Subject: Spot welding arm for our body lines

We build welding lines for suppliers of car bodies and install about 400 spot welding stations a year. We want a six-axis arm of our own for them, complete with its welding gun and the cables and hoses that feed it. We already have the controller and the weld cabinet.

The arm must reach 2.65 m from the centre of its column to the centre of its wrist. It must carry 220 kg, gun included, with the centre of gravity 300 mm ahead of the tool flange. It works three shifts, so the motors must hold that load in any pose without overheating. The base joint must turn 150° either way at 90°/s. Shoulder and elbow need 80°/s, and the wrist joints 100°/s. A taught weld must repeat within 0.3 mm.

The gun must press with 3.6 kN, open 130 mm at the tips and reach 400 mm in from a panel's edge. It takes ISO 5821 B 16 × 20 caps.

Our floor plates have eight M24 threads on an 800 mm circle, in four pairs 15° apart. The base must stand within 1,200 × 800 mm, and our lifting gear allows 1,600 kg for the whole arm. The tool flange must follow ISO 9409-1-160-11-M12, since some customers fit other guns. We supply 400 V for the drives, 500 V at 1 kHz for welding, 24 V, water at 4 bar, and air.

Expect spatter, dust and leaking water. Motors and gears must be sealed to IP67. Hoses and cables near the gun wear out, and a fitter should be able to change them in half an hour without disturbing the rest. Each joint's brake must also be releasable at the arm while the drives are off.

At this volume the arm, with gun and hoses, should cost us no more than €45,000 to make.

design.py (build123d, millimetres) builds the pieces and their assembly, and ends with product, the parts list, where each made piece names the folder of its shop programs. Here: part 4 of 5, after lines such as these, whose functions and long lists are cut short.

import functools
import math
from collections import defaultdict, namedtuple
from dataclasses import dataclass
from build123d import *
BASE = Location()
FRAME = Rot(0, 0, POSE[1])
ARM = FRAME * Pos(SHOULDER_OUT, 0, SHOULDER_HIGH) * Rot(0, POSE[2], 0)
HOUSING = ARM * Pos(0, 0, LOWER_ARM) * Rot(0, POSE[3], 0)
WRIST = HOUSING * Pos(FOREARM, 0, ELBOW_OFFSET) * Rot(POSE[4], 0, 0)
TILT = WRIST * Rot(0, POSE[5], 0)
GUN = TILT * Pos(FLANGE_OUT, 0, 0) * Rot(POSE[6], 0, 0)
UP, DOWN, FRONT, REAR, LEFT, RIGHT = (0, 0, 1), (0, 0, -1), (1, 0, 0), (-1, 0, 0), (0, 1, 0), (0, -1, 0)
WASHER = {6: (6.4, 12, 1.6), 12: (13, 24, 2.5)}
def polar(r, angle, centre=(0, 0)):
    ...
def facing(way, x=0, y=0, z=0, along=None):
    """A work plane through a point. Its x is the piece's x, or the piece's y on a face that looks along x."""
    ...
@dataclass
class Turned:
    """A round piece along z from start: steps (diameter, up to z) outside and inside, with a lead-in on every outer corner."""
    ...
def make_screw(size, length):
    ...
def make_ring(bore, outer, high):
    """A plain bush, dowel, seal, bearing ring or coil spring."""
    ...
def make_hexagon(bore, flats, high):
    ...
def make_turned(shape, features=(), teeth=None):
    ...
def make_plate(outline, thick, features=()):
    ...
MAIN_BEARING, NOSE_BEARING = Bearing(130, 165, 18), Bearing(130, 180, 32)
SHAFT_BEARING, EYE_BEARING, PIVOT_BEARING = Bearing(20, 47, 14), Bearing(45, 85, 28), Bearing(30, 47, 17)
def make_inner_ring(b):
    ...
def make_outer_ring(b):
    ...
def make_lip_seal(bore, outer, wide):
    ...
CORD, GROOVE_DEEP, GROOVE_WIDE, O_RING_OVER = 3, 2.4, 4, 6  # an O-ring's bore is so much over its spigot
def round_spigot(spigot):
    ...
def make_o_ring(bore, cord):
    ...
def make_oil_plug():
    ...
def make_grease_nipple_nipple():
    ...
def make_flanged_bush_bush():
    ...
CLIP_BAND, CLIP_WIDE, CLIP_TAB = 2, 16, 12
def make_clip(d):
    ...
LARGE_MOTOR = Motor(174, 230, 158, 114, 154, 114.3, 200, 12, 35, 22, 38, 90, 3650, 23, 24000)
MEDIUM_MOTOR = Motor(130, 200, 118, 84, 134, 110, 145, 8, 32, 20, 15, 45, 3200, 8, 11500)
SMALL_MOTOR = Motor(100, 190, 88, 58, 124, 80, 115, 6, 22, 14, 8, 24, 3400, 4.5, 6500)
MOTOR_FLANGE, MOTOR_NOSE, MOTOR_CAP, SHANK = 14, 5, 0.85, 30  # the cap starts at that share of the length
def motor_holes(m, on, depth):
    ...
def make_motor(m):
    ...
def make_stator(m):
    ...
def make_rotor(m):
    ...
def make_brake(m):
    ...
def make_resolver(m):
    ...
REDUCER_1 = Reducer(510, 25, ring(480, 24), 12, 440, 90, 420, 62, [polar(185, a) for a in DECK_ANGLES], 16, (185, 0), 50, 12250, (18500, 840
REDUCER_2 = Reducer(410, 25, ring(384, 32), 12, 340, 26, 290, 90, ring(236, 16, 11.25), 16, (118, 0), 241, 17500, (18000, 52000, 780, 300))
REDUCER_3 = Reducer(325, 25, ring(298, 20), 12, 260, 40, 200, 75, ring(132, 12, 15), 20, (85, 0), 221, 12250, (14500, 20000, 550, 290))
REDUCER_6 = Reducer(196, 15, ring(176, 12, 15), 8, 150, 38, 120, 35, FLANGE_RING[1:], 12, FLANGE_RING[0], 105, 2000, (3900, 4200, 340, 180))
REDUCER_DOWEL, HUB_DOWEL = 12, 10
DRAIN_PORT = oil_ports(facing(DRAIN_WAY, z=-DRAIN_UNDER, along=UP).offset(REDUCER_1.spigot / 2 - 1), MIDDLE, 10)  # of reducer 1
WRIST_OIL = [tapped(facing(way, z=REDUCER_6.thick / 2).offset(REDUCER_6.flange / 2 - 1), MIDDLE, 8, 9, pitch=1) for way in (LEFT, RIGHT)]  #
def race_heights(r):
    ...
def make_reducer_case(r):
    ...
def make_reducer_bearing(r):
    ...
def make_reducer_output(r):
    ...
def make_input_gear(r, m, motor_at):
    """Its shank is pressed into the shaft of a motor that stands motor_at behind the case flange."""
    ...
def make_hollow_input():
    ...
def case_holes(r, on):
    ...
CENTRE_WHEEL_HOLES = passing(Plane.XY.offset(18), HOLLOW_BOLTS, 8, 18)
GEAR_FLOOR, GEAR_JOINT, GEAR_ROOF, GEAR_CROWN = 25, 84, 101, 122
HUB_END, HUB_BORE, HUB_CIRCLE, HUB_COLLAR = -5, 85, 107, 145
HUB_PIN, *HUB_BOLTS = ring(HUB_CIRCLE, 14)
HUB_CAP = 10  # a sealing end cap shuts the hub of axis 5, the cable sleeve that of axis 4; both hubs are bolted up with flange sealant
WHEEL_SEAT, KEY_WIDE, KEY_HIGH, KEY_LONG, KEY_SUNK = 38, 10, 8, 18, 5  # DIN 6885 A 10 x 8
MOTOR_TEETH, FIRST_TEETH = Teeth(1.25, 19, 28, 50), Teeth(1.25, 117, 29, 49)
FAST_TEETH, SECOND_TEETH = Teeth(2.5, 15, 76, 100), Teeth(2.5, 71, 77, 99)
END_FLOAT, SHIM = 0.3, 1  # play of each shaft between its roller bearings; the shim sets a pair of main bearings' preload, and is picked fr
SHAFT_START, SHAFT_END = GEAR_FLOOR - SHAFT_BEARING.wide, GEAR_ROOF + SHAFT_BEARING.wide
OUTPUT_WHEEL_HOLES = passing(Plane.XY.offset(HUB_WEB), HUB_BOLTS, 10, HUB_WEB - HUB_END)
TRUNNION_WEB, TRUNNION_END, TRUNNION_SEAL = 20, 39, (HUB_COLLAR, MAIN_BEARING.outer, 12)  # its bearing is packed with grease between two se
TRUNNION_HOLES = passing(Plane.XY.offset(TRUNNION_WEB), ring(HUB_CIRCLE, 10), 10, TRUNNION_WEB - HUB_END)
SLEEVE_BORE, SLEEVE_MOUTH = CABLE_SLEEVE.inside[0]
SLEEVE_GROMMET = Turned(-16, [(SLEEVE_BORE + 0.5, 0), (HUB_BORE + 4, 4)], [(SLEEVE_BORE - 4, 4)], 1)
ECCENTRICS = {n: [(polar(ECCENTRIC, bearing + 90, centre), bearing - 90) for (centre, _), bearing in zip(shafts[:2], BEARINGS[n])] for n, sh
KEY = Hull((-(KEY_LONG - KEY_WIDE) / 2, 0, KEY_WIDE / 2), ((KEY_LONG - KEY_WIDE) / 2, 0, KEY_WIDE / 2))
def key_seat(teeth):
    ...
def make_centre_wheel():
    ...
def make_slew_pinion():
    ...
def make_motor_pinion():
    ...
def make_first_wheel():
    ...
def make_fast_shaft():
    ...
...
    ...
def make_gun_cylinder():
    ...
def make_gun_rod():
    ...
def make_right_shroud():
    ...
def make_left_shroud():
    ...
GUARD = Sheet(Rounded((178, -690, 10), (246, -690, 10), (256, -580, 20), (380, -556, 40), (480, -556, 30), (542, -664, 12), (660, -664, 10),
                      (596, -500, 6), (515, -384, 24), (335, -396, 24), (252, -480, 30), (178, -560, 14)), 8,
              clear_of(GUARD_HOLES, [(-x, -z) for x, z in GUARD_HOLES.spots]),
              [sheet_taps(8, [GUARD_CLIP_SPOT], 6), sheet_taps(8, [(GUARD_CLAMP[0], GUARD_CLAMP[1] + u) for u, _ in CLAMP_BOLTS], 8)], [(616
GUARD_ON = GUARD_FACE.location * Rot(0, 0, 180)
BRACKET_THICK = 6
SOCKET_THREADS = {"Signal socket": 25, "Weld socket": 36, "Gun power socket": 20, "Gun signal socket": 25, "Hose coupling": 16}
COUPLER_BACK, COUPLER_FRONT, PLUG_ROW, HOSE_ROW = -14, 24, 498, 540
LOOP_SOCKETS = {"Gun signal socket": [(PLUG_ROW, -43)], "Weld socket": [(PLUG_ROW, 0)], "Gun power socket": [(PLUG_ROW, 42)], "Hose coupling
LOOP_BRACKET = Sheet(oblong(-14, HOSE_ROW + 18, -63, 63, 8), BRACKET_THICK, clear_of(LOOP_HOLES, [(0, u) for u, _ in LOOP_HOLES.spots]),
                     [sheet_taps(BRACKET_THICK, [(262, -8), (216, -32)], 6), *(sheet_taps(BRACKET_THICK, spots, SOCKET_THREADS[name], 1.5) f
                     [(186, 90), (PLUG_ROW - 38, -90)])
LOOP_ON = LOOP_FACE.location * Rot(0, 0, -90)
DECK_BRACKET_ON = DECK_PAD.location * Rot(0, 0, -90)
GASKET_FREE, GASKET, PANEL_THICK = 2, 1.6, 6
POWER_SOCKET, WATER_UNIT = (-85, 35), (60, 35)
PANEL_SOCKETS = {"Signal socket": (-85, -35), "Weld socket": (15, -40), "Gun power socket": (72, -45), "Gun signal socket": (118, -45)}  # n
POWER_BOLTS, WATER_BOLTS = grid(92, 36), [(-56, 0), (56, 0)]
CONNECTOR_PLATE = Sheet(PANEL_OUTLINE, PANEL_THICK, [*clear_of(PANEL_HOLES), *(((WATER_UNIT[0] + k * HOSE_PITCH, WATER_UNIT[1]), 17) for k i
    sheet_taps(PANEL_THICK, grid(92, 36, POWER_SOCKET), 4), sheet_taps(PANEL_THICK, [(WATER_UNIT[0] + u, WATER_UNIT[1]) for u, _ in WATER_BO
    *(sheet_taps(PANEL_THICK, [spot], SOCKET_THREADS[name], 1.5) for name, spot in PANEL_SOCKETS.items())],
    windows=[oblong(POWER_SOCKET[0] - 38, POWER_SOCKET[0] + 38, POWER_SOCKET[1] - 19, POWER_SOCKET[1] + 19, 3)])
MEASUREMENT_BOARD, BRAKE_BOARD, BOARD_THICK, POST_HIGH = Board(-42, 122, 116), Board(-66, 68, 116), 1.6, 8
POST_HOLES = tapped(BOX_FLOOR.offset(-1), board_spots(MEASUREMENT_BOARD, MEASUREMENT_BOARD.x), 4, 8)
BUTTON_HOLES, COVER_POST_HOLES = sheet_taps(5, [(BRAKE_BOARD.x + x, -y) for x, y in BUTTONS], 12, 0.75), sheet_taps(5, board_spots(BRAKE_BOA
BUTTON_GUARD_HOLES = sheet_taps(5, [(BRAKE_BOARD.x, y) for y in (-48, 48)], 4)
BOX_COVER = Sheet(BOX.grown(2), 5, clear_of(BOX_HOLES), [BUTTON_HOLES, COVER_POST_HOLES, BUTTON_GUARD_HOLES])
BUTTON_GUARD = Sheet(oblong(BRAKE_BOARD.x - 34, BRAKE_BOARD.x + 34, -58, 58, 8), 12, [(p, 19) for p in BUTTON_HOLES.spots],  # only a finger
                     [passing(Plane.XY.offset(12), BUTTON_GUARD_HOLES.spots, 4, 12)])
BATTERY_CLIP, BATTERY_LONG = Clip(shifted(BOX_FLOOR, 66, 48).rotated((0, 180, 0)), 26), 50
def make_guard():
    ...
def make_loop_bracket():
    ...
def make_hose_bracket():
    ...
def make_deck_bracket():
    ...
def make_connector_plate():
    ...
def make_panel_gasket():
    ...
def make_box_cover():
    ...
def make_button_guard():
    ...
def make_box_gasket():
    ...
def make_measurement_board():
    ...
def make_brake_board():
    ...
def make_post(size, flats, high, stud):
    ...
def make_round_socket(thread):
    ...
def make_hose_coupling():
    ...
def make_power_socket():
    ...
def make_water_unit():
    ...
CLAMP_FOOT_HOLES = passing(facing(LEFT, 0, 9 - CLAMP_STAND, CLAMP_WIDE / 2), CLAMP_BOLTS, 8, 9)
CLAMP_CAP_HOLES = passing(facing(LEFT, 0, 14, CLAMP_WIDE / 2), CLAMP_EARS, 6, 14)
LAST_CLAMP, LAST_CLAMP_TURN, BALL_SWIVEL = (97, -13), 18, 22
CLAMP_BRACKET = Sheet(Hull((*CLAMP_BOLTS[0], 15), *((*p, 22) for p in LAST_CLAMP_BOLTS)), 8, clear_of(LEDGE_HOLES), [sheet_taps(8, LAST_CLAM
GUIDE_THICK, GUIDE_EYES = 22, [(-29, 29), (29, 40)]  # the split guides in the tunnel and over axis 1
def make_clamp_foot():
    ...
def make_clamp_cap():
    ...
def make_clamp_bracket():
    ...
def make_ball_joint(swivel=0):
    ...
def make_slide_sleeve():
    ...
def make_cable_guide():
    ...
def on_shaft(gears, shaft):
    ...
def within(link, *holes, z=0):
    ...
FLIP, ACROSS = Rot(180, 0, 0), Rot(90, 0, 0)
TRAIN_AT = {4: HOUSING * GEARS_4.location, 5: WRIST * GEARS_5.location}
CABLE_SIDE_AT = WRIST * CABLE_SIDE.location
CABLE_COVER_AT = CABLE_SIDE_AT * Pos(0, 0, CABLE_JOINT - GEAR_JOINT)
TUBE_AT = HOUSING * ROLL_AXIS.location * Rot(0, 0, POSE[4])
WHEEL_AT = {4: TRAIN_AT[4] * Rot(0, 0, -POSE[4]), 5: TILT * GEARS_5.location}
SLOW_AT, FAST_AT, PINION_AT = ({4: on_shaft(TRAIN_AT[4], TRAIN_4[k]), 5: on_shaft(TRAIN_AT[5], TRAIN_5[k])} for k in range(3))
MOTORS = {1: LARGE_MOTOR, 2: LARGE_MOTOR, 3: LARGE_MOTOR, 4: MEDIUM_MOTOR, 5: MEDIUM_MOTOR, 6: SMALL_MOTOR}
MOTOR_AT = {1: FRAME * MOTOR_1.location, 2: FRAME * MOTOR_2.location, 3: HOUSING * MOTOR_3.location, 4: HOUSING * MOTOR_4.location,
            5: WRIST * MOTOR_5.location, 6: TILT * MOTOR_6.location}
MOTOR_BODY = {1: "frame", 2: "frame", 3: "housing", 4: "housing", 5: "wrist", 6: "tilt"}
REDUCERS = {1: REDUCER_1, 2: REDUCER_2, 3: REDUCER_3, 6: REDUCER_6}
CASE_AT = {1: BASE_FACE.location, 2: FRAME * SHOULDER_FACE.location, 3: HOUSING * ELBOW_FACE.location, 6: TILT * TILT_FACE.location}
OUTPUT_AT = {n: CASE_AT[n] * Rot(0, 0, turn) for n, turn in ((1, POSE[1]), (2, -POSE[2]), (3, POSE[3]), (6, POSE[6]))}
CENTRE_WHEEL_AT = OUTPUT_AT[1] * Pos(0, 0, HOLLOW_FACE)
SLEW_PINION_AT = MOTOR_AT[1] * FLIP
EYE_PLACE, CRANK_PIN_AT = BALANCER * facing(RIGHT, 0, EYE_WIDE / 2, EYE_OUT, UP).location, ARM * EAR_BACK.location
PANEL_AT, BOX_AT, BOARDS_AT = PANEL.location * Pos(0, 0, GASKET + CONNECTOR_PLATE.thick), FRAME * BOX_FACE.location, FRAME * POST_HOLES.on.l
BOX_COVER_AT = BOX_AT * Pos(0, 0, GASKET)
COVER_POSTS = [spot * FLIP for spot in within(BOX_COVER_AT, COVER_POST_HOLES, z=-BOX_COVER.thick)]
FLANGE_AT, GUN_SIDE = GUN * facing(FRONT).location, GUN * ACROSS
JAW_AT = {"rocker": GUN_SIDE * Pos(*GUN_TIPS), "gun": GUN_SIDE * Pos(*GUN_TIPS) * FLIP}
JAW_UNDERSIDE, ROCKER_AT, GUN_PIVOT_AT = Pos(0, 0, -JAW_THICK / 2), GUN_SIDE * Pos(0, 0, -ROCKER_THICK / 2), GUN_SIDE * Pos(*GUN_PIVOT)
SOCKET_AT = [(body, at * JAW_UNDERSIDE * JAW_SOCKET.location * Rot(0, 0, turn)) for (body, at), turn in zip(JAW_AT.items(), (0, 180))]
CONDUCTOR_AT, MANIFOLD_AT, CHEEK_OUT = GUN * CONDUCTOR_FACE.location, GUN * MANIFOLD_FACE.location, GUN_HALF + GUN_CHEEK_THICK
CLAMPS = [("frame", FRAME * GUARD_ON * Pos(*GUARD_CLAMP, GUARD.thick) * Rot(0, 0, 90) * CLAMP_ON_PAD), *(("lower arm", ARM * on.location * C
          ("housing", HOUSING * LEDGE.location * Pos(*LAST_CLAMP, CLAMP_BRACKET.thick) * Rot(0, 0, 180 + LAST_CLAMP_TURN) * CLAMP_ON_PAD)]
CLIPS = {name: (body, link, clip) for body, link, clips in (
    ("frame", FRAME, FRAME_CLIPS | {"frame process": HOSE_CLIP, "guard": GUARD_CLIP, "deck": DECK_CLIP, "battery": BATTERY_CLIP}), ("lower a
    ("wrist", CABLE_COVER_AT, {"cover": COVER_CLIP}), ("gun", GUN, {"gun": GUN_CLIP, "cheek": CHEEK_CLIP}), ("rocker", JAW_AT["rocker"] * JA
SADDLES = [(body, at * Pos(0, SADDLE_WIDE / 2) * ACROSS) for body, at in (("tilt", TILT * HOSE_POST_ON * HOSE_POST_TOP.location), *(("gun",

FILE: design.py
GUIDES = [("frame", FRAME * GUIDE_HOLES.on.location), ("base", TUNNEL_GUIDE.on.location)]
STOPS = [(body, link * stop.holes.on.location) for body, link, stops in (("frame", FRAME, SHOULDER_STOPS), ("housing", HOUSING, ELBOW_STOPS)) for stop in stops]
COUPLINGS_AT = HOUSING * LOOP_ON * LOOP_BRACKET.folded(math.inf) * Pos(0, 0, BRACKET_THICK)
NOSE_AT = TUBE_AT * Pos(0, 0, TUBE_SHOULDER - NOSE_BEARING.wide)
BODIES, PLACES, COPIES, SCREWS = defaultdict(list), {}, defaultdict(list), {}


def copies(name, shape, *places):
    """Copies of a piece; each place is a body's name and one location or several."""
    placed = []
    for body, where in places:
        for location in where if isinstance(where, list) else [where]:
            copy = f"{name}-{len(COPIES[name]) + 1}"
            COPIES[name].append(copy)
            BODIES[body].append(copy)
            PLACES[copy] = location
            placed.append(location * shape)
    return placed


def screws(name, size, length, *places):
    SCREWS[name] = f"ISO4762 M{size}x{length}"
    return copies(name, make_screw(size, length), *places)


def in_motors(m, inside=Location(), turning=False):
    return [(f"rotor {n}" if turning else MOTOR_BODY[n], MOTOR_AT[n] * inside) for n in MOTORS if MOTORS[n] is m]


def round_motors(m):
    return [(body, within(at, motor_holes(m, Plane.XY, 0), z=MOTOR_FLANGE)) for body, at in in_motors(m)]


def races(n):
    return [CASE_AT[n] * Pos(0, 0, z) for z in race_heights(REDUCERS[n])]


def round_case(n):
    return within(CASE_AT[n], case_holes(REDUCERS[n], Plane.XY), z=REDUCERS[n].thick)


def both_cheeks(spots, out=CHEEK_OUT):
    return [GUN_SIDE * Pos(*p) * side * Pos(0, 0, out) for side in (FLIP, Location()) for p in spots]


def on_jaws(spots, face=Location()):
    return [(body, [GUN_SIDE * Pos(*GUN_TIPS) * Pos(u, side * v) * face * Pos(0, 0, JAW_THICK / 2) for u, v in spots]) for body, side in (("rocker", 1), ("gun", -1))]


def sockets(name):
    return [("base", [PANEL_AT * Pos(*PANEL_SOCKETS[name])] if name in PANEL_SOCKETS else []), ("housing", [COUPLINGS_AT * Pos(*p) for p in LOOP_SOCKETS.get(name, [])])]


def round_sockets(name):
    return copies(name, make_round_socket(SOCKET_THREADS[name]), *sockets(name))


def clips_of(d):
    return [(body, link * clip.on.location) for body, link, clip in CLIPS.values() if clip.d == d]


SEATED = Pos(0, 0, GROOVE_DEEP / 2)
SHAFT_ENDS = [(n, shaft, at[n] * Pos(0, 0, z), play) for n in (4, 5) for shaft, at in (("fast", FAST_AT), ("slow", SLOW_AT)) for z, play in ((SHAFT_START, 0), (GEAR_ROOF, END_FLOAT))]
MAIN_BEARINGS = [(outer, inner, at * Pos(0, 0, MAIN_SEAL[2])) for outer, inner, at in (("housing", "wrist", TRAIN_AT[4]), ("wrist", "tilt", TRAIN_AT[5]), ("wrist", "tilt", CABLE_SIDE_AT))]

if __name__ == "__main__":
    assembly = Compound(children=[
        *copies("Base", make_base(), ("base", BASE)),  # Base
        *copies("Hatch", make_hatch(), ("base", HATCH_HOLES.on.location)),  # Hatch
        *screws("Hatch screw", 6, 12, ("base", HATCH_HOLES.places(HATCH_THICK))),  # Hatch screw
        *copies("Drain cap", make_turned(Turned(-DRAIN_CAP, [(DRAIN.d, 0), (DRAIN.d + 10, 5)])), ("base", DRAIN.on.location)),  # Drain cap
        *copies("Drain pipe", make_drain_pipe(), ("base", CASE_AT[1] * DRAIN_PORT.on.location)),  # Drain pipe
        *screws("Earth screw", 6, 10, ("base", EARTH_HOLE.places(1))),  # Earth screw
        *copies("Panel gasket", make_panel_gasket(), ("base", PANEL.location)),  # Panel gasket
        *copies("Connector plate", make_connector_plate(), ("base", PANEL.offset(GASKET).location)),  # Connector plate
        *screws("Panel screw", 6, 16, ("base", PANEL_HOLES.places(GASKET + CONNECTOR_PLATE.thick))),  # Panel screw
        *copies("Power socket", make_power_socket(), ("base", PANEL_AT * Pos(*POWER_SOCKET))),  # Power socket
        *screws("Socket screw", 4, 10, ("base", [PANEL_AT * Pos(*POWER_SOCKET) * Pos(*p, 4) for p in POWER_BOLTS])),  # Socket screw
        *round_sockets("Signal socket"),  # Signal socket
        *round_sockets("Gun power socket"),  # Gun power socket
        *round_sockets("Gun signal socket"),  # Gun signal socket
        *round_sockets("Weld socket"),  # Weld socket
        *copies("Hose coupling", make_hose_coupling(), *sockets("Hose coupling")),  # Hose coupling
        *copies("Water and air unit", make_water_unit(), ("base", PANEL_AT * Pos(*WATER_UNIT))),  # Water and air unit
        *screws("Water unit screw", 6, 12, ("base", [PANEL_AT * Pos(*WATER_UNIT) * Pos(*p, 6) for p in WATER_BOLTS])),  # Water unit screw
        *copies("Reducer 1 case", make_reducer_case(REDUCER_1), ("base", CASE_AT[1])),  # Reducer 1 case
        *copies("Reducer 1 bearing", make_reducer_bearing(REDUCER_1), ("base", races(1))),  # Reducer 1 bearing
        *copies("Reducer 1 output", make_reducer_output(REDUCER_1), ("frame", OUTPUT_AT[1])),  # Reducer 1 output
        *copies("Reducer 1 seal", make_o_ring(*round_spigot(REDUCER_1.spigot)), ("base", CASE_AT[1] * SEATED)),  # Reducer 1 seal
        *screws("Reducer 1 screw", 12, 45, ("base", round_case(1))),  # Reducer 1 screw
        *copies("Deck seal", make_o_ring(*round_spigot(REDUCER_1.output)), ("frame", OUTPUT_AT[1] * Pos(0, 0, REDUCER_1.high) * FLIP * SEATED)),  # Deck seal
        *copies("Reducer 2 case", make_reducer_case(REDUCER_2), ("frame", CASE_AT[2])),  # Reducer 2 case
        *copies("Reducer 2 bearing", make_reducer_bearing(REDUCER_2), ("frame", races(2))),  # Reducer 2 bearing
        *copies("Reducer 2 output", make_reducer_output(REDUCER_2), ("lower arm", OUTPUT_AT[2])),  # Reducer 2 output
        *copies("Reducer 2 seal", make_o_ring(*round_spigot(REDUCER_2.spigot)), ("frame", CASE_AT[2] * SEATED)),  # Reducer 2 seal
        *screws("Reducer 2 screw", 12, 45, ("frame", round_case(2))),  # Reducer 2 screw
        *copies("Reducer 3 case", make_reducer_case(REDUCER_3), ("housing", CASE_AT[3])),  # Reducer 3 case
        *copies("Reducer 3 bearing", make_reducer_bearing(REDUCER_3), ("housing", races(3))),  # Reducer 3 bearing
        *copies("Reducer 3 output", make_reducer_output(REDUCER_3), ("lower arm", OUTPUT_AT[3])),  # Reducer 3 output
        *copies("Reducer 3 seal", make_o_ring(*round_spigot(REDUCER_3.spigot)), ("housing", CASE_AT[3] * SEATED)),  # Reducer 3 seal
        *screws("Reducer 3 screw", 12, 45, ("housing", round_case(3))),  # Reducer 3 screw
        *copies("Reducer 6 case", make_reducer_case(REDUCER_6), ("tilt", CASE_AT[6])),  # Reducer 6 case
        *copies("Reducer 6 bearing", make_reducer_bearing(REDUCER_6), ("tilt", races(6))),  # Reducer 6 bearing
        *copies("Reducer 6 output", make_reducer_output(REDUCER_6), ("gun", OUTPUT_AT[6])),  # Reducer 6 output
        *copies("Reducer 6 seal", make_o_ring(*round_spigot(REDUCER_6.spigot)), ("tilt", CASE_AT[6] * SEATED)),  # Reducer 6 seal
        *screws("Reducer 6 screw", 8, 30, ("tilt", round_case(6))),  # Reducer 6 screw
        *copies("Reducer 1 input", make_hollow_input(), ("centre wheel", OUTPUT_AT[1])),  # Reducer 1 input
        *copies("Reducer 2 input", make_input_gear(REDUCER_2, LARGE_MOTOR, MOTOR_2.origin.Y), ("rotor 2", CASE_AT[2])),  # Reducer 2 input
        *copies("Reducer 3 input", make_input_gear(REDUCER_3, LARGE_MOTOR, MOTOR_3.origin.Y - ELBOW_Y), ("rotor 3", CASE_AT[3])),  # Reducer 3 input
        *copies("Reducer 6 input", make_input_gear(REDUCER_6, SMALL_MOTOR, REDUCER_6.deep), ("rotor 6", CASE_AT[6])),  # Reducer 6 input
        *copies("Reducer dowel", make_ring(0, REDUCER_DOWEL, 2 * REDUCER_DOWEL), *((body, OUTPUT_AT[n] * Pos(*r.dowel, r.high - REDUCER_DOWEL)) for (n, r), body in zip(REDUCERS.items(), ("frame", "lower arm", "lower arm", "gun")))),  # Reducer dowel
        *copies("Large motor", make_motor(LARGE_MOTOR), *in_motors(LARGE_MOTOR)),  # Large motor
        *copies("Large stator", make_stator(LARGE_MOTOR), *in_motors(LARGE_MOTOR)),  # Large stator
        *copies("Large rotor", make_rotor(LARGE_MOTOR), *in_motors(LARGE_MOTOR, turning=True)),  # Large rotor
        *copies("Large brake", make_brake(LARGE_MOTOR), *in_motors(LARGE_MOTOR)),  # Large brake
        *copies("Large resolver", make_resolver(LARGE_MOTOR), *in_motors(LARGE_MOTOR)),  # Large resolver
        *copies("Large motor seal", make_o_ring(*round_spigot(LARGE_MOTOR.spigot)), *in_motors(LARGE_MOTOR, SEATED)),  # Large motor seal
        *screws("Large motor screw", LARGE_MOTOR.screw, 30, *round_motors(LARGE_MOTOR)),  # Large motor screw
        *copies("Medium motor", make_motor(MEDIUM_MOTOR), *in_motors(MEDIUM_MOTOR)),  # Medium motor
        *copies("Medium stator", make_stator(MEDIUM_MOTOR), *in_motors(MEDIUM_MOTOR)),  # Medium stator
        *copies("Medium rotor", make_rotor(MEDIUM_MOTOR), *in_motors(MEDIUM_MOTOR, turning=True)),  # Medium rotor
        *copies("Medium brake", make_brake(MEDIUM_MOTOR), *in_motors(MEDIUM_MOTOR)),  # Medium brake
        *copies("Medium resolver", make_resolver(MEDIUM_MOTOR), *in_motors(MEDIUM_MOTOR)),  # Medium resolver
        *copies("Medium motor seal", make_o_ring(*round_spigot(MEDIUM_MOTOR.spigot)), *in_motors(MEDIUM_MOTOR, SEATED)),  # Medium motor seal
        *screws("Medium motor screw", MEDIUM_MOTOR.screw, 25, *round_motors(MEDIUM_MOTOR)),  # Medium motor screw
        *copies("Small motor", make_motor(SMALL_MOTOR), *in_motors(SMALL_MOTOR)),  # Small motor
        *copies("Small stator", make_stator(SMALL_MOTOR), *in_motors(SMALL_MOTOR)),  # Small stator
        *copies("Small rotor", make_rotor(SMALL_MOTOR), *in_motors(SMALL_MOTOR, turning=True)),  # Small rotor
        *copies("Small brake", make_brake(SMALL_MOTOR), *in_motors(SMALL_MOTOR)),  # Small brake
        *copies("Small resolver", make_resolver(SMALL_MOTOR), *in_motors(SMALL_MOTOR)),  # Small resolver
        *copies("Small motor seal", make_o_ring(*round_spigot(SMALL_MOTOR.spigot)), *in_motors(SMALL_MOTOR, SEATED)),  # Small motor seal
        *screws("Small motor screw", SMALL_MOTOR.screw, 25, *round_motors(SMALL_MOTOR)),  # Small motor screw
        *copies("Centre wheel", make_centre_wheel(), ("centre wheel", CENTRE_WHEEL_AT)),  # Centre wheel
        *screws("Centre wheel screw", 8, 30, ("centre wheel", within(CENTRE_WHEEL_AT, CENTRE_WHEEL_HOLES))),  # Centre wheel screw
        *copies("Slew pinion", make_slew_pinion(), ("rotor 1", SLEW_PINION_AT)),  # Slew pinion
        *copies("Frame", make_frame(), ("frame", FRAME)),  # Frame
        *screws("Deck screw", 16, 70, ("frame", within(FRAME, DECK_HOLES))),  # Deck screw
        *copies("Protection tube", make_protection_tube(), ("frame", FRAME)),  # Protection tube
        *copies("Tube seal", make_o_ring(TUBE_SEAL, CORD), ("frame", FRAME * Pos(0, 0, TUBE_SEAL_AT))),  # Tube seal
        *copies("Stop pin", make_stop_pin(), ("frame", FRAME * STOP_SEAT.on.location)),  # Stop pin
        *copies("Cable guide", make_cable_guide(), *((body, [at, at * Pos(0, 0, GUIDE_THICK) * Rot(0, 180, 0)]) for body, at in GUIDES)),  # Cable guide
        *copies("Guide washer", make_ring(*WASHER[6]), *((body, [at * Pos(*p, GUIDE_THICK) for p in GUIDE_BOLTS]) for body, at in GUIDES)),  # Guide washer
        *screws("Guide screw", 6, 30, *((body, [at * Pos(*p, GUIDE_THICK + WASHER[6][2]) for p in GUIDE_BOLTS]) for body, at in GUIDES)),  # Guide screw
        *copies("Damper", make_damper(), *STOPS),  # Damper
        *screws("Damper screw", 6, 30, *((body, within(at, DAMPER_HOLES)) for body, at in STOPS)),  # Damper screw
        *copies("Oil plug", make_oil_plug(), ("frame", within(FRAME, *FRAME_OIL)), ("housing", within(HOUSING, HOUSING_OIL) + within(TRAIN_AT[4], cover_oil(GEAR_COVER))), ("wrist", within(TRAIN_AT[5], cover_oil(WRIST_COVER))), ("balancer", within(BALANCER, CAN_PLUG)), ("base", within(CASE_AT[1], DRAIN_PORT, z=DRAIN_PIPE))),  # Oil plug
        *copies("Board post", make_post(4, 7, POST_HIGH, 5), ("frame", within(FRAME, POST_HOLES) + COVER_POSTS)),  # Board post
        *copies("Measurement board", make_measurement_board(), ("frame", BOARDS_AT * Pos(MEASUREMENT_BOARD.x, 0))),  # Measurement board
        *copies("Brake board", make_brake_board(), ("frame", BOX_COVER_AT * Pos(BRAKE_BOARD.x, 0, -POST_HIGH) * FLIP)),  # Brake board
        *copies("Brake button", make_turned(Turned(-BOX_COVER.thick - POST_HIGH, [(BUTTON_HOLES.d, 0), (17, 4), (10, 6)])), ("frame", within(BOX_COVER_AT, BUTTON_HOLES))),  # Brake button
        *screws("Board screw", 4, 6, ("frame", [post * Pos(0, 0, POST_HIGH + BOARD_THICK) for post in within(FRAME, POST_HOLES) + COVER_POSTS])),  # Board screw
        *copies("Battery", make_ring(0, BATTERY_CLIP.d, BATTERY_LONG), ("frame", FRAME * BATTERY_CLIP.eye * facing(FRONT, -BATTERY_LONG / 2).location)),  # Battery
        *copies("Box grommet", make_turned(Turned(-14, [(BOX_ENTRY.d + 2.5, 0.5), (BOX_ENTRY.d + 8, 4)], [(BOX_ENTRY.d - 14, 4)])), ("frame", FRAME * BOX_ENTRY.on.location)),  # Box grommet
        *copies("Box gasket", make_box_gasket(), ("frame", BOX_AT)),  # Box gasket
        *copies("Box cover", make_box_cover(), ("frame", BOX_COVER_AT)),  # Box cover
        *copies("Button guard", make_button_guard(), ("frame", BOX_COVER_AT * Pos(0, 0, BOX_COVER.thick))),  # Button guard
        *screws("Button guard screw", 4, 16, ("frame", within(BOX_COVER_AT, BUTTON_GUARD_HOLES, z=BUTTON_GUARD.thick))),  # Button guard screw
        *screws("Box screw", 6, 16, ("frame", within(FRAME, BOX_HOLES, z=GASKET + BOX_COVER.thick))),  # Box screw
        *copies("Deck bracket", make_deck_bracket(), ("frame", FRAME * DECK_BRACKET_ON)),  # Deck bracket
        *copies("Hose bracket", make_hose_bracket(), ("frame", FRAME * HOSE_PAD.location)),  # Hose bracket
        *copies("Guard", make_guard(), ("frame", FRAME * GUARD_ON)),  # Guard
        *screws("Guard screw", 10, 25, ("frame", within(FRAME, GUARD_HOLES, z=GUARD.thick))),  # Guard screw
        *copies("Lower arm", make_lower_arm(), ("lower arm", ARM)),  # Lower arm
        *screws("Lower hub screw", 16, 50, ("lower arm", within(ARM, LOWER_HOLES))),  # Lower hub screw
        *screws("Upper hub screw", 20, 55, ("lower arm", within(ARM, UPPER_HOLES))),  # Upper hub screw
        *copies("Crank pin", make_crank_pin(), ("lower arm", CRANK_PIN_AT)),  # Crank pin
        *copies("Port cap", make_ring(0, PIN_PORT_D + 4, 8), ("frame", FRAME * PIN_PORT.offset(-10).location)),  # Port cap
        *copies("Crank spacer", make_crank_spacer(), ("lower arm", CRANK_PIN_AT)),  # Crank spacer
        *copies("Crank washer", make_crank_washer(), ("lower arm", CRANK_PIN_AT)),  # Crank washer
        *screws("Crank screw", 16, 30, ("lower arm", CRANK_PIN_AT * Pos(0, 0, CRANK_WASHER.start) * FLIP)),  # Crank screw
        *copies("Eye bearing inner", make_inner_ring(EYE_BEARING), ("lower arm", CRANK_PIN_AT * Pos(0, 0, -CRANK_END))),  # Eye bearing inner
        *copies("Eye bearing outer", make_outer_ring(EYE_BEARING), ("pull rod", CRANK_PIN_AT * Pos(0, 0, -CRANK_END))),  # Eye bearing outer
        *copies("Rod eye", make_rod_eye(), ("pull rod", EYE_PLACE)),  # Rod eye
        *copies("Eye ring", make_eye_ring(), ("pull rod", EYE_PLACE * EYE_TOP.location)),  # Eye ring
        *screws("Eye screw", 5, 12, ("pull rod", within(EYE_PLACE * EYE_TOP.location, EYE_RING_HOLES))),  # Eye screw
        *copies("Pull rod", make_pull_rod(), ("pull rod", BALANCER * Pos(0, 0, ROD_START))),  # Pull rod
        *copies("Piston", make_piston(), ("pull rod", BALANCER * Pos(0, 0, ROD_START))),  # Piston
        *screws("Piston screw", 20, 45, ("pull rod", BALANCER * Pos(0, 0, ROD_START + PISTON.inside[0][1]) * FLIP)),  # Piston screw
        *copies("Outer spring", make_outer_spring(), ("balancer", BALANCER * Pos(0, 0, ROD_START))),  # Outer spring
        *copies("Middle spring", make_middle_spring(), ("balancer", BALANCER * Pos(0, 0, ROD_START))),  # Middle spring
        *copies("Inner spring", make_inner_spring(), ("balancer", BALANCER * Pos(0, 0, ROD_START))),  # Inner spring
        *copies("Balancer housing", make_balancer_housing(), ("balancer", BALANCER)),  # Balancer housing
        *copies("Rod bush", make_ring(*ROD_BUSH), ("balancer", BALANCER * Pos(0, 0, CAN_NOSE - ROD_SEAL[2] - ROD_BUSH[2]))),  # Rod bush
        *copies("Rod seal", make_lip_seal(*ROD_SEAL), ("balancer", BALANCER * Pos(0, 0, CAN_NOSE - ROD_SEAL[2]))),  # Rod seal
        *copies("Balancer lid", make_balancer_lid(), ("balancer", BALANCER * CAN_BACK.location)),  # Balancer lid
        *screws("Lid screw", 8, 20, ("balancer", within(BALANCER, LID_HOLES, z=LID_THICK))),  # Lid screw
        *copies("Pivot bush", make_turned(PIVOT_BUSH), ("balancer", [BALANCER * on.location for on in CAN_SIDES])),  # Pivot bush
        *copies("Pivot pin", make_pivot_pin(), ("frame", [FRAME * on.location for on in PIVOT_FACES])),  # Pivot pin
        *screws("Pivot screw", 8, 25, *(("frame", within(FRAME * on.location, PIVOT_PIN_HOLES)) for on in PIVOT_FACES)),  # Pivot screw
        *copies("Arm housing", make_arm_housing(), ("housing", HOUSING)),  # Arm housing
        *copies("Loop bracket", make_loop_bracket(), ("housing", HOUSING * LOOP_ON)),  # Loop bracket
        *screws("Loop screw", 8, 16, ("housing", within(HOUSING, LOOP_HOLES, z=LOOP_BRACKET.thick))),  # Loop screw
        *copies("Arm tube", make_arm_tube(), ("wrist", TUBE_AT)),  # Arm tube
        *copies("Main bearing outer", make_outer_ring(MAIN_BEARING), *((body, at) for body, _, at in MAIN_BEARINGS)),  # Main bearing outer
        *copies("Main bearing inner", make_inner_ring(MAIN_BEARING), *((body, at) for _, body, at in MAIN_BEARINGS)),  # Main bearing inner
        *copies("Nose bearing outer", make_outer_ring(NOSE_BEARING), ("housing", NOSE_AT)),  # Nose bearing outer
        *copies("Nose bearing inner", make_inner_ring(NOSE_BEARING), ("wrist", NOSE_AT)),  # Nose bearing inner
        *copies("Bearing shim", make_bearing_shim(), *((body, at * Pos(0, 0, MAIN_BEARING.wide)) for _, body, at in MAIN_BEARINGS)),  # Bearing shim
        *copies("Main seal", make_lip_seal(*MAIN_SEAL), ("housing", TRAIN_AT[4]), ("wrist", [TRAIN_AT[5], CABLE_SIDE_AT]), ("housing", NOSE_AT * Pos(0, 0, -MAIN_SEAL[2]))),  # Main seal
        *copies("Nose seal", make_lip_seal(*NOSE_SEAL), ("housing", HOUSING * HOUSING_NOSE.offset(-1).location * FLIP)),  # Nose seal
        *copies("Grease nipple", make_grease_nipple_nipple(), ("housing", within(HOUSING, NOSE_GREASE))),  # Grease nipple
        *copies("Trunnion seal", make_lip_seal(*TRUNNION_SEAL), ("wrist", CABLE_SIDE_AT * Pos(0, 0, TRUNNION_END - 1) * FLIP)),  # Trunnion seal
        *copies("Output wheel", make_output_wheel(), ("wrist", WHEEL_AT[4]), ("tilt", WHEEL_AT[5])),  # Output wheel
        *copies("Hub cap", make_ring(0, HUB_BORE, HUB_CAP), ("tilt", WHEEL_AT[5] * Pos(0, 0, HUB_END))),  # Hub cap
        *copies("Hub dowel", make_ring(0, HUB_DOWEL, 2 * HUB_DOWEL), *((body, WHEEL_AT[n] * Pos(*HUB_PIN, HUB_END - HUB_DOWEL)) for n, body in ((4, "wrist"), (5, "tilt"))), ("wrist", TUBE_AT * Pos(*WRIST_PIN, TUBE_END - HUB_DOWEL))),  # Hub dowel

        *screws("Wheel screw", 10, 65, ("wrist", within(WHEEL_AT[4], OUTPUT_WHEEL_HOLES)), ("tilt", within(WHEEL_AT[5], OUTPUT_WHEEL_HOLES))),  # Wheel screw
        *copies("Slow shaft", make_slow_shaft(), *((f"slow {n}", at) for n, at in SLOW_AT.items())),  # Slow shaft
        *copies("Second wheel", make_second_wheel(), *((f"slow {n}", at) for n, at in SLOW_AT.items())),  # Second wheel
        *copies("Fast shaft", make_fast_shaft(), *((f"fast {n}", at) for n, at in FAST_AT.items())),  # Fast shaft
        *copies("First wheel", make_first_wheel(), *((f"fast {n}", at) for n, at in FAST_AT.items())),  # First wheel
        *copies("Key", make_plate(KEY, KEY_HIGH), *((f"{shaft} {n}", at[n] * key_seat(teeth).on.offset(-KEY_SUNK).location) for n in (4, 5) for shaft, at, teeth in (("fast", FAST_AT, FIRST_TEETH), ("slow", SLOW_AT, SECOND_TEETH)))),  # Key
        *copies("Motor pinion", make_motor_pinion(), *((f"rotor {n}", at) for n, at in PINION_AT.items())),  # Motor pinion
        *copies("Eccentric sleeve", make_eccentric_sleeve(), *((MOTOR_BODY[n], on_shaft(TRAIN_AT[n], sleeve) * Pos(0, 0, z)) for n in (4, 5) for sleeve in ECCENTRICS[n][::-1] for z in (SHAFT_START, GEAR_ROOF + END_FLOAT))),  # Eccentric sleeve
        *copies("Shaft bearing outer", make_outer_ring(SHAFT_BEARING), *((MOTOR_BODY[n], at * Pos(0, 0, play)) for n, _, at, play in SHAFT_ENDS)),  # Shaft bearing outer
        *copies("Shaft bearing inner", make_inner_ring(SHAFT_BEARING), *((f"{shaft} {n}", at) for n, shaft, at, _ in SHAFT_ENDS)),  # Shaft bearing inner
        *copies("Cable sleeve", make_cable_sleeve(), ("wrist", WHEEL_AT[4])),  # Cable sleeve
        *copies("Sleeve grommet", make_turned(SLEEVE_GROMMET), ("wrist", WHEEL_AT[4] * Pos(0, 0, SLEEVE_MOUTH))),  # Sleeve grommet
        *copies("Cover dowel", make_ring(0, DOWEL, DOWEL_SUNK + DOWEL), ("housing", within(HOUSING, GEAR_DOWELS, z=-DOWEL_SUNK)), ("wrist", within(WRIST, WRIST_DOWELS, z=-DOWEL_SUNK))),  # Cover dowel
        *copies("Gear cover", make_gear_cover(), ("housing", TRAIN_AT[4])),  # Gear cover
        *copies("Sleeve seal", make_lip_seal(*SLEEVE_SEAL), ("housing", TRAIN_AT[4] * Pos(0, 0, GEAR_CROWN + 4) * FLIP)),  # Sleeve seal
        *screws("Gear cover screw", 6, 20, ("housing", within(HOUSING, GEAR_COVER_HOLES, z=COVER_FLANGE - 1))),  # Gear cover screw
        *copies("Wrist housing", make_wrist_housing(), ("wrist", WRIST)),  # Wrist housing
        *copies("Port liner", make_port_liner(), ("wrist", WRIST)),  # Port liner
        *screws("Wrist screw", 12, 35, ("wrist", within(TUBE_AT, TUBE_HOLES))),  # Wrist screw
        *copies("Wrist cover", make_wrist_cover(), ("wrist", TRAIN_AT[5])),  # Wrist cover
        *screws("Wrist cover screw", 6, 20, ("wrist", within(WRIST, WRIST_COVER_HOLES, z=COVER_FLANGE - 1))),  # Wrist cover screw
        *copies("Cable cover", make_cable_cover(), ("wrist", CABLE_COVER_AT)),  # Cable cover
        *screws("Cable cover screw", 6, 20, ("wrist", within(WRIST, CABLE_COVER_HOLES, z=COVER_FLANGE - 1))),  # Cable cover screw
        *copies("Tilt housing", make_tilt_housing(), ("tilt", TILT)),  # Tilt housing
        *copies("Trunnion", make_trunnion(), ("tilt", TILT * CABLE_SIDE.location)),  # Trunnion
        *screws("Trunnion screw", 10, 40, ("tilt", within(TILT * CABLE_SIDE.location, TRUNNION_HOLES))),  # Trunnion screw
        *copies("Hose post", make_hose_post(), ("tilt", TILT * HOSE_POST_ON)),  # Hose post
        *screws("Hose post screw", 6, 30, ("tilt", within(TILT * HOSE_POST_ON, HOSE_POST_HOLES))),  # Hose post screw
        *copies("Hose drum", make_hose_drum(), ("gun", FLANGE_AT)),  # Hose drum
        *screws("Drum screw", 6, 30, ("gun", within(FLANGE_AT, *DRUM_HOLES))),  # Drum screw
        *copies("Hose saddle", make_hose_saddle(), *SADDLES),  # Hose saddle
        *screws("Saddle screw", 6, 60, *((body, within(at, SADDLE_HOLES)) for body, at in SADDLES)),  # Saddle screw
        *screws("Sheet screw", 6, 16, ("frame", within(FRAME, DECK_PAD_HOLES, HOSE_PAD_HOLES, z=BRACKET_THICK))),  # Sheet screw
        *copies("Tool flange", make_tool_flange(), ("gun", FLANGE_AT)),  # Tool flange
        *screws("Flange screw", 12, 35, ("gun", within(FLANGE_AT, FLANGE_HOLES))),  # Flange screw
        *copies("Flange dowel", make_ring(0, 12, 24), ("gun", FLANGE_AT * Pos(*FLANGE_SPOTS[0], -12))),  # Flange dowel
        *copies("Gun bracket", make_gun_bracket(), ("gun", FLANGE_AT)),  # Gun bracket
        *screws("Bracket screw", 12, 40, ("gun", within(FLANGE_AT, BRACKET_HOLES))),  # Bracket screw
        *copies("Gun cheek", make_gun_cheek(), ("gun", [GUN_SIDE * Pos(0, 0, z) for z in (-CHEEK_OUT, GUN_HALF)])),  # Gun cheek
        *screws("Cheek screw", 10, 30, ("gun", both_cheeks(BRACKET_SPOTS + TRANSFORMER_SPOTS))),  # Cheek screw
        *copies("Transformer", make_transformer(), ("gun", GUN)),  # Transformer
        *copies("Manifold", make_manifold(), ("gun", MANIFOLD_AT)),  # Manifold
        *copies("Port seal", make_o_ring(*PORT_SEAL), ("gun", within(MANIFOLD_AT, PORT_GLANDS, z=-PORT_GLANDS.depth / 2))),  # Port seal
        *screws("Manifold screw", 6, 50, ("gun", within(MANIFOLD_AT, MANIFOLD_HOLES))),  # Manifold screw
        *copies("Large nipple", make_nipple(INLETS.d), ("gun", within(MANIFOLD_AT, INLETS))),  # Large nipple
        *copies("Small nipple", make_nipple(OUTLETS.d), ("gun", within(MANIFOLD_AT, OUTLETS)), *((body, within(at, WATER_PORTS)) for body, at in SOCKET_AT)),  # Small nipple
        *copies("Port plug", make_turned(Turned(-NIPPLE_SUNK[8], [(8, 0), (12, 3)], [(0, -1), (4.5, 3)])), ("tilt", within(CASE_AT[6], *WRIST_OIL)), ("gun", within(MANIFOLD_AT, AIR_PORT))),  # Port plug
        *copies("Conductor", make_conductor(), ("gun", CONDUCTOR_AT)),  # Conductor
        *screws("Conductor screw", 8, 25, ("gun", within(CONDUCTOR_AT, HEEL_HOLES, CONDUCTOR_HOLES))),  # Conductor screw
        *copies("Insulator", make_insulator(), ("gun", [JAW_AT["gun"] * Pos(0, 0, z) for z in (JAW_THICK / 2, PACKER_THICK - GUN_HALF)])),  # Insulator
        *copies("Packer", make_packer(), ("gun", [JAW_AT["gun"] * Pos(0, 0, z) for z in (GUN_HALF - PACKER_THICK, -GUN_HALF)])),  # Packer
        *copies("Insulating sleeve", make_insulating_sleeve(), ("gun", [GUN_SIDE * Pos(*p, -GUN_HALF) for p in JAW_SPOTS[FIXED]])),  # Insulating sleeve
        *copies("Fixed jaw washer", make_ring(*WASHER[12]), ("gun", [GUN_SIDE * Pos(*p, CHEEK_OUT) for p in JAW_SPOTS[FIXED]])),  # Fixed jaw washer
        *screws("Fixed jaw screw", 12, 140, ("gun", [GUN_SIDE * Pos(*p, CHEEK_OUT + WASHER[12][2]) for p in JAW_SPOTS[FIXED]])),  # Fixed jaw screw
        *copies("Nut plate", make_nut_plate(), ("gun", JAW_AT["gun"] * Pos(HEEL_AT, JAW_MIDDLE, CHEEK_OUT))),  # Nut plate
        *copies("Moving jaw", make_moving_jaw(), ("rocker", JAW_AT["rocker"] * JAW_UNDERSIDE)),  # Moving jaw
        *copies("Fixed jaw", make_fixed_jaw(), ("gun", JAW_AT["gun"] * JAW_UNDERSIDE)),  # Fixed jaw
        *copies("Upper electrode holder", make_upper_electrode_holder(), ("rocker", JAW_AT["rocker"])),  # Upper electrode holder
        *copies("Lower electrode holder", make_lower_electrode_holder(), ("gun", JAW_AT["gun"])),  # Lower electrode holder
        *copies("Water sleeve", make_water_sleeve(), *SOCKET_AT),  # Water sleeve
        *copies("Water seal", make_o_ring(*WATER_SEAL), *((body, at * Pos(0, 0, sum(WATER_GROOVE[1:]) / 2)) for body, at in SOCKET_AT)),  # Water seal
        *copies("Upper cooling tube", make_cooling_tube(HOLDERS[MOVING]), ("rocker", JAW_AT["rocker"])),  # Upper cooling tube
        *copies("Lower cooling tube", make_cooling_tube(HOLDERS[FIXED]), ("gun", JAW_AT["gun"])),  # Lower cooling tube
        *copies("Electrode cap", make_electrode_cap(), *((body, at * Rot(-90, 0, 0)) for body, at in JAW_AT.items())),  # Electrode cap
        *screws("Holder screw", 6, 50, *on_jaws(JAW_CLAMP)),  # Holder screw
        *copies("Holder nut", make_hexagon(6, 10, 5.2), *on_jaws(JAW_CLAMP, FLIP)),  # Holder nut
        *copies("Rocker", make_rocker(), ("rocker", ROCKER_AT)),  # Rocker
        *screws("Moving jaw screw", 12, 65, ("rocker", both_cheeks(JAW_SPOTS[MOVING], ROCKER_THICK / 2)[7:])),  # Moving jaw screw
        *copies("Moving jaw nut", make_hexagon(12, 18, 10.8), ("rocker", both_cheeks(JAW_SPOTS[MOVING], JAW_THICK / 2)[:7])),  # Moving jaw nut
        *copies("Gun pin", make_gun_pin(), ("gun", GUN_PIVOT_AT)),  # Gun pin
        *copies("Gun spacer", make_gun_spacer(), ("gun", both_cheeks([GUN_PIVOT], 0))),  # Gun spacer
        *copies("Pin bush", make_pin_bush(), ("gun", both_cheeks([GUN_PIVOT], 0))),  # Pin bush
        *copies("Gun bearing outer", make_outer_ring(PIVOT_BEARING), ("rocker", both_cheeks([GUN_PIVOT], ROCKER_THICK / 2 - PIVOT_BEARING.wide))),  # Gun bearing outer
        *copies("Gun bearing inner", make_inner_ring(PIVOT_BEARING), ("gun", both_cheeks([GUN_PIVOT], ROCKER_THICK / 2 - PIVOT_BEARING.wide))),  # Gun bearing inner
        *copies("Shunt", make_shunt(), ("gun", GUN)),  # Shunt
        *screws("Shunt screw", 8, 25, ("gun", within(GUN, SHUNT_HOLES, z=SHUNT_THICK)), ("rocker", within(ROCKER_AT, ROCKER_JIG[1], z=SHUNT_THICK))),  # Shunt screw
        *copies("Gun cylinder", make_gun_cylinder(), ("gun cylinder", CYLINDER)),  # Gun cylinder
        *copies("Gun rod", make_gun_rod(), ("gun rod", CYLINDER * Pos(0, 0, CYLINDER_OUT))),  # Gun rod
        *copies("Fork bush", make_flanged_bush_bush(), ("gun rod", [at * FLIP for at in both_cheeks([GUN_TAIL], FORK_INSIDE)])),  # Fork bush
        *copies("Foot pin", make_foot_pin(), ("gun", GUN_SIDE * Pos(*GUN_FOOT))),  # Foot pin
        *copies("Clevis pin", make_ring(0, 16, 80), ("rocker", GUN_SIDE * Pos(*GUN_TAIL, -40))),  # Clevis pin
        *copies("Clevis screw", make_turned(Turned(-12, [(6, 0)])), ("rocker", within(ROCKER_AT, PIN_LOCK, z=-2))),  # Clevis screw
        *copies("Shroud post", make_post(6, 10, SHROUD_POST, 10), ("gun", both_cheeks(SHROUD_SPOTS))),  # Shroud post
        *copies("Post washer", make_ring(*WASHER[6]), ("gun", both_cheeks(SHROUD_SPOTS, SEAM + SHROUD_HIGH))),  # Post washer
        *screws("Post screw", 6, 12, ("gun", both_cheeks(SHROUD_SPOTS, SEAM + SHROUD_HIGH + WASHER[6][2]))),  # Post screw
        *copies("Right shroud", make_right_shroud(), ("gun", GUN_SIDE * Pos(0, 0, SEAM))),  # Right shroud
        *copies("Left shroud", make_left_shroud(), ("gun", GUN_SIDE * FLIP * Pos(0, 0, SEAM))),  # Left shroud
        *copies("Shroud washer", make_ring(*WASHER[12]), ("gun", both_cheeks([GUN_PIVOT], SHROUD_OUT))),  # Shroud washer
        *screws("Shroud screw", 12, 20, ("gun", both_cheeks([GUN_PIVOT], SHROUD_OUT + WASHER[12][2]))),  # Shroud screw
        *copies("Clamp foot", make_clamp_foot(), *CLAMPS),  # Clamp foot
        *screws("Clamp foot screw", 8, 20, *((body, within(at, CLAMP_FOOT_HOLES)) for body, at in CLAMPS)),  # Clamp foot screw
        *copies("Ball joint", make_ball_joint(), *CLAMPS[:2]),  # Ball joint
        *copies("Slide sleeve", make_slide_sleeve(), CLAMPS[2]),  # Slide sleeve
        *copies("Elbow ball joint", make_ball_joint(BALL_SWIVEL), CLAMPS[3]),  # Elbow ball joint
        *copies("Clamp bracket", make_clamp_bracket(), ("housing", HOUSING * LEDGE.location)),  # Clamp bracket
        *screws("Ledge screw", 8, 20, ("housing", within(HOUSING, LEDGE_HOLES, z=CLAMP_BRACKET.thick))),  # Ledge screw
        *copies("Clamp cap", make_clamp_cap(), *CLAMPS),  # Clamp cap
        *screws("Clamp cap screw", 6, 25, *((body, within(at, CLAMP_CAP_HOLES)) for body, at in CLAMPS)),  # Clamp cap screw
        *copies("Clip 16", make_clip(16), *clips_of(16)),  # Clip 16
        *copies("Clip 25", make_clip(25), *clips_of(25)),  # Clip 25
        *copies("Clip 26", make_clip(26), *clips_of(26)),  # Clip 26
        *copies("Clip 29", make_clip(29), *clips_of(29)),  # Clip 29
        *copies("Clip 40", make_clip(40), *clips_of(40)),  # Clip 40
        *screws("Clip screw", 6, 10, *((body, within(link, clip.hole, z=CLIP_BAND)) for body, link, clip in CLIPS.values())),  # Clip screw
    ])

    def point(place, *local):
        return [round(v, 3) for v in (place * Pos(*(local or (0, 0, 0)))).position]

    def way(place, local=UP):
        return [round(v, 6) for v in ((place * Pos(*local)).position - place.position).normalized()]

    def move(place, local, far):
        return [far * v for v in way(place, local)]

    def some(name, *numbers):
        return [f"{name}-{n}" for n in numbers] or COPIES[name]

    def put(name, *numbers, side=UP, travel=80, along_with=()):
        """Steps that bring copies in from their own side, one for each direction."""
        steps = defaultdict(list)
        for copy in some(name, *numbers):
            steps[tuple(round(v, 4) for v in way(PLACES[copy], side))] += [copy, *(other + copy[len(name):] for other in along_with)]
        return [{"put": names, "from": way(PLACES[names[0]], side), "travel": travel} for names in steps.values()]

    def group(name, steps, place, side=UP, travel=300):
        return [{"group": name, "steps": [{"put": steps[0]["put"]}, *steps[1:]]}, {"put": [f"@{name}"], "from": way(place, side), "travel": travel}]

    MOTOR_NAMES = {1: ("Large", 1), 2: ("Large", 2), 3: ("Large", 3), 4: ("Medium", 1), 5: ("Medium", 2), 6: ("Small", 1)}
    PINIONS = {1: "Slew pinion-1", 2: "Reducer 2 input-1", 3: "Reducer 3 input-1", 4: "Motor pinion-1", 5: "Motor pinion-2", 6: "Reducer 6 input-1"}
    CLIP_COPIES = {name: f"Clip {clip.d}-{[c.d for _, _, c in CLIPS.values()][:k + 1].count(clip.d)}" for k, (name, (_, _, clip)) in enumerate(CLIPS.items())}
    HOLDER_COPIES, COOLING_COPIES = ([f"{jaw} {name}-1" for jaw in ("Upper", "Lower")] for name in ("electrode holder", "cooling tube"))

    def of_motor(n, part):
        return f"{MOTOR_NAMES[n][0]} {part}-{MOTOR_NAMES[n][1]}"

    def motor_steps(n):
        size, k = MOTOR_NAMES[n]
        pinion = [{"put": [PINIONS[n]], "from": way(MOTOR_AT[n], DOWN), "travel": 60}]
        unit = put(f"{size} motor", k, along_with=[f"{size} {part}" for part in ("stator", "rotor", "brake", "resolver")])
        return [*group(f"motor {n}", [*unit, *put(f"{size} motor seal", k, side=DOWN), *pinion], MOTOR_AT[n]), *put(f"{size} motor screw", *range(4 * k - 3, 4 * k + 1), travel=260)]

    def reducer_steps(n):
        unit = put(f"Reducer {n} case", along_with=[f"Reducer {n} output", *["Reducer 1 input"] * (n == 1)])
        unit[0]["put"] += some(f"Reducer {n} bearing")
        bench = [*put("Reducer dowel", list(REDUCERS).index(n) + 1, travel=30), *put(f"Reducer {n} seal", side=DOWN, travel=120), *(motor_steps(6) if n == 6 else [])]
        return [*group(f"reducer {n}", [*unit, *bench], CASE_AT[n]), *put(f"Reducer {n} screw")]

    def bearing_steps(name, *numbers, side=UP, travel=90):
        # The rings of the cylindrical and needle roller bearings are each pressed into place first, and then slide together
        return [step for n in numbers for step in put(f"{name} bearing outer", n, side=side, travel=travel, along_with=[f"{name} bearing inner"])]

    def train_steps(n):
        k = n - 3
        hub = [*put("Output wheel", k), *(put("Cable sleeve", travel=150) if n == 4 else put("Hub cap", side=DOWN)), *put("Bearing shim", k, side=DOWN), *bearing_steps("Main", k, side=DOWN)]
        steps = [*put("Eccentric sleeve", 4 * k - 3, 4 * k - 1), *put("Main seal", k, travel=100), *put("Hub dowel", k, travel=110), *group(f"output wheel {n}", hub, TRAIN_AT[n], travel=150),
                 *put("Wheel screw", *range(13 * k - 12, 13 * k + 1), travel=150)]
        for j, (shaft, wheel, side) in enumerate((("Fast shaft", "First wheel", DOWN), ("Slow shaft", "Second wheel", UP))):
            bench = [*put(shaft, k), *put("Key", 2 * k + j - 1), *put(wheel, k, side=side), *bearing_steps("Shaft", 4 * k + 2 * j - 3, side=DOWN)]
            steps += group(f"{shaft.lower()} {n}", bench, TRAIN_AT[n], travel=120)
        return [*steps, *bearing_steps("Shaft", 4 * k - 2, 4 * k), *put("Cover dowel", 2 * k - 1, 2 * k), *motor_steps(n)]

    def cover_steps(name, n):
        return [*group(name.lower(), [*put(name), *put("Eccentric sleeve", 4 * n - 14, 4 * n - 12, side=DOWN)], TRAIN_AT[n], travel=80), *put(f"{name} screw")]

    def jaw_steps(name, k):
        numbers = range(5 * k - 4, 5 * k + 1)
        return [*put(name), *group(f"water sleeve {k}", [*put("Water sleeve", k), *put("Water seal", k, travel=20)], SOCKET_AT[k - 1][1], travel=120), *put("Small nipple", 2 * k + 3, 2 * k + 4),
                *put(*HOLDER_COPIES[k - 1].split("-"), side=(*polar(1, -HOLDER_SLOPE), 0), travel=100), *put("Holder screw", *numbers), *put("Holder nut", *numbers),
                {"put": [COOLING_COPIES[k - 1]], "in_place": "threaded"}, *put("Electrode cap", k, side=DOWN, travel=20)]

    def guide_steps(half, *way_out):
        """The first half of a guide is screwed on before the bundles are laid, and the second closes on them from the side."""
        at, first = GUIDES[(half - 1) // 2][1], half % 2
        lift, numbers = move(at, UP, 62), (2 * half - 1, 2 * half + 2) if first else (2 * half - 2, 2 * half - 1)
        aside = [] if first else [move(at, UP, 4), move(at, REAR, 22)]
        return [{"put": some("Cable guide", half), "path": [*aside, lift, *way_out]}, *({"put": some(name, *numbers), "path": [lift, *way_out]} for name in ("Guide washer", "Guide screw"))]

    def clip_steps(*names):
        return [step for name in names for step in (*put(*CLIP_COPIES[name].split("-"), travel=40), *put("Clip screw", list(CLIPS).index(name) + 1, travel=30))]

    ORDER = [
        {"put": ["Base-1"]}, *put("Hatch"), *put("Hatch screw"), *reducer_steps(1), *put("Drain pipe", travel=120), *put("Oil plug", 11), *put("Drain cap"),
        *put("Centre wheel"), *put("Centre wheel screw"), *put("Deck seal", side=DOWN),
        *group("frame", [*put("Frame"), *put("Stop pin")], FRAME), *put("Deck screw", travel=200), *put("Oil plug", 1, 2, 3),
        *group("protection tube", [*put("Protection tube"), *put("Tube seal", side=DOWN)], FRAME), *guide_steps(1, move(FRAME, UP, 700)), *guide_steps(3, move(BASE, REAR, 300)), *motor_steps(1),
        *reducer_steps(2), *put("Damper", 1, 2), *put("Damper screw", 1, 2, 3, 4), *put("Lower arm", side=RIGHT, travel=300), *put("Lower hub screw", travel=150), *motor_steps(2),
        *group("upper arm", [
            *put("Arm housing"), *reducer_steps(3), *put("Damper", 3, 4), *put("Damper screw", 5, 6, 7, 8), *put("Loop bracket"), *put("Loop screw"),
            *(step for name in LOOP_SOCKETS for step in put(name, *[2] * (name in PANEL_SOCKETS))), *put("Main seal", 4), *bearing_steps("Nose", 1),
            *put("Nose seal", side=DOWN), *put("Grease nipple"), *put("Arm tube", travel=520), *train_steps(4), *cover_steps("Gear cover", 4),
            *put("Sleeve seal", side=DOWN), *put("Sleeve grommet"), *put("Oil plug", 4, 5, 6, 7), *motor_steps(3)], HOUSING, LEFT), *put("Upper hub screw", travel=150), *put("Hub dowel", 3),
        *group("wrist", [
            *put("Wrist housing"), {"put": ["Port liner-1"], "from": way(WRIST * DRESS_PORT.location), "travel": 160}, *put("Tilt housing", side=FRONT, travel=250), *train_steps(5),
            *put("Main seal", 3), *group("trunnion", [*put("Trunnion"), *put("Bearing shim", 3, side=DOWN), *bearing_steps("Main", 3, side=DOWN)], PLACES["Trunnion-1"], travel=90),
            *put("Trunnion screw"), *put("Trunnion seal", side=DOWN),
            *cover_steps("Wrist cover", 5), *put("Oil plug", 8, 9), *reducer_steps(6), *put("Port plug", 1, 2),
            *group("tool flange", [*put("Tool flange"), *put("Hose drum", side=DOWN), *put("Drum screw")], FLANGE_AT),
            *put("Flange screw", travel=120), *put("Flange dowel")], WRIST, FRONT),
        *({"put": [copy], "path": [move(WRIST, REAR, 50), [*(PLACES[copy].position - (TUBE_AT * TUBE_HOLES.on.location).position)]]} for copy in some("Wrist screw")),
        {"group": "balancer", "steps": [
            {"put": ["Balancer housing-1"]}, *put("Rod bush", travel=100), *put("Rod seal"), *put("Pivot bush"),
            *(step for size in ("Inner", "Middle", "Outer") for step in put(f"{size} spring", side=DOWN, travel=560)),
            *group("pull rod", [*put("Pull rod"), *put("Piston", side=DOWN), *put("Piston screw")], BALANCER, DOWN, 720), *put("Rod eye", side=FRONT),  # a press holds the piston in meanwhile
            *bearing_steps("Eye", 1, side=DOWN), *put("Eye ring"), *put("Eye screw"), *put("Balancer lid"), *put("Lid screw"), *put("Oil plug", 10), *put("Crank spacer")]},
        {"put": ["@balancer"], "from": way(BALANCER, DOWN), "travel": 700},  # a distance tool behind the eye holds the rod out until the crank pin is in
        *put("Pivot pin"), *put("Pivot screw"), *put("Crank pin", travel=260), *put("Port cap"),
        *put("Crank washer", side=DOWN), *put("Crank screw"), *group("deck bracket", [*put("Deck bracket"), *clip_steps("deck")], FRAME, RIGHT, 200), *put("Sheet screw", 1, 2, travel=30),
        *put("Hose bracket"), *put("Sheet screw", 3, 4), *put("Guard"), *put("Guard screw"), *put("Clamp bracket"), *put("Ledge screw"), *put("Clamp foot", side=LEFT), *put("Clamp foot screw"),
        *(step for name in ("Ball joint", "Slide sleeve", "Elbow ball joint") for step in put(name, side=LEFT)), *put("Earth screw"),
        *put("Board post", 1, 2, 3, 4, travel=120), *put("Measurement board", travel=120), *put("Board screw", 1, 2, 3, 4, travel=120), *put("Box grommet", travel=30),
        *group("battery", [*put("Battery"), *put("Clip 26", side=FRONT)], BOX_AT, travel=120), *put("Clip screw", list(CLIPS).index("battery") + 1, travel=120),
        *guide_steps(2, move(FRAME, (3, -5, 0), 175), move(FRAME, RIGHT, 400)), *guide_steps(4, move(BASE, REAR, 300)), *put("Clamp cap", side=LEFT), *put("Clamp cap screw"),
        *clip_steps("pedestal", "frame process", "guard", "lower cup", "upper cup", "elbow", "nose", "nose process", "loop", "wrist"),
        *put("Box gasket"), *group("box cover", [*put("Box cover"), *put("Brake button"), *put("Board post", 5, 6, 7, 8), *put("Brake board"), *put("Board screw", 5, 6, 7, 8)], BOX_AT, travel=80),
        *put("Box screw"), *put("Button guard"), *put("Button guard screw"),
        *put("Cable cover"), *put("Cable cover screw"), *put("Hose post"), *put("Hose post screw"),
        *put("Gun bracket"), *put("Bracket screw", travel=130), *put("Gun cheek", 1, side=DOWN), *put("Cheek screw", 1, 2, 3, 4),
        *group("transformer", [
            *jaw_steps("Fixed jaw", 2), *put("Conductor", side=DOWN), *put("Conductor screw", 1, 2), *put("Transformer", side=REAR),
            *({"put": [f"Conductor screw-{k}"], "path": [move(GUN, FRONT, 40), move(GUN, (0, y, 0), 80)]} for k, (y, _) in enumerate(CONDUCTOR_BOLTS, 3)),
            *group("manifold", [*put("Manifold"), *put("Port seal")], MANIFOLD_AT, travel=80),
            *put("Manifold screw"), *put("Large nipple"), *put("Port plug", 3), *put("Insulating sleeve", travel=120),
            *(step for name in ("Insulator", "Packer") for step in (*put(name, 1), *put(name, 2, side=DOWN)))], GUN, RIGHT), *put("Cheek screw", 5, 6, 7, 8),
        *put("Pin bush", 1, side=DOWN), *put("Gun pin", travel=100), *put("Gun spacer", 1, side=DOWN, travel=200),
        *group("rocker", [*jaw_steps("Moving jaw", 1), *put("Rocker"), *put("Moving jaw screw"), *put("Moving jaw nut"), *bearing_steps("Gun", 1, 2)], GUN, RIGHT),
        *put("Gun spacer", 2, travel=120), *put("Shunt", side=RIGHT, travel=120), *put("Shunt screw", travel=30),
        {"group": "gun drive", "steps": [{"put": ["Gun cylinder-1", "Gun rod-1"]}, *({"put": [bush], "path": [move(PLACES[bush], UP, 20), move(CYLINDER, UP, 50)]} for bush in some("Fork bush"))]},
        {"put": ["@gun drive"], "path": [move(CYLINDER, REAR, 70), move(GUN, RIGHT, 250)]}, *put("Foot pin", travel=140), *put("Clevis pin", travel=100), *put("Clevis screw", travel=20),
        *clip_steps("loop process", "cover", "gun"), *put("Hose saddle", side=LEFT), *put("Saddle screw"), *put("Pin bush", 2), *put("Gun cheek", 2), *put("Cheek screw", *range(9, 17)),
        *put("Nut plate"), *put("Fixed jaw washer"), *put("Fixed jaw screw", travel=150), *clip_steps("cheek", "jaw"), *put("Small nipple", 1, 2, 3, 4),
        *put("Shroud post"), *put("Left shroud", travel=150), *put("Shroud washer", 1), *put("Shroud screw", 1), *put("Right shroud", travel=150), *put("Shroud washer", 2), *put("Shroud screw", 2),
        *put("Post washer"), *put("Post screw"), *put("Panel gasket"),
        *group("connector plate", [*put("Connector plate"), *put("Power socket"), *put("Socket screw"), *(step for name in PANEL_SOCKETS for step in put(name, 1)),
                                   *put("Water and air unit"), *put("Water unit screw")], PANEL_AT, travel=80), *put("Panel screw"),
    ]


    # ------------------------------------------------------------ wiring
    def plug(copy, by, place, out=UP, **more):
        return {"on": copy, "by": by, "at": point(place), "out": way(place, out), "row": way(place, FRONT), **more}

    PLUGS = {"Signal socket": {"by": "M23 12", "amps": 8}, "Weld socket": {"by": "M40 3", "amps": 135, "mm2": 25}, "Gun power socket": {"by": "M17 6"},
             "Gun signal socket": {"by": "M23 17"}, "Hose coupling": {"by": "fitting"}}

    def coupled(name, number, out=DOWN):
        """A plug behind a bulkhead coupler, or in front of it."""
        return plug(f"{name}-{number}", place=PLACES[f"{name}-{number}"] * Pos(0, 0, COUPLER_FRONT if out == UP else COUPLER_BACK), out=out, fitted_in_place=True, **PLUGS[name])

    def hold(copy, place, along=UP):
        return {"by": copy, "at": point(place), "along": way(place, along)}

    def clipped(*names):
        return {name: hold(CLIP_COPIES[name], CLIPS[name][1] * CLIPS[name][2].eye, FRONT) for name in names}

    def led(link, *points):
        return [point(link, *p) for p in points]

    def braided(*via):
        return {"via": list(via), "cover": "braid"}

    def sleeved(*via):
        return {"via": list(via), "cover": "sleeve"}

    def tied(*via):
        return {"via": list(via), "cover": "ties"}
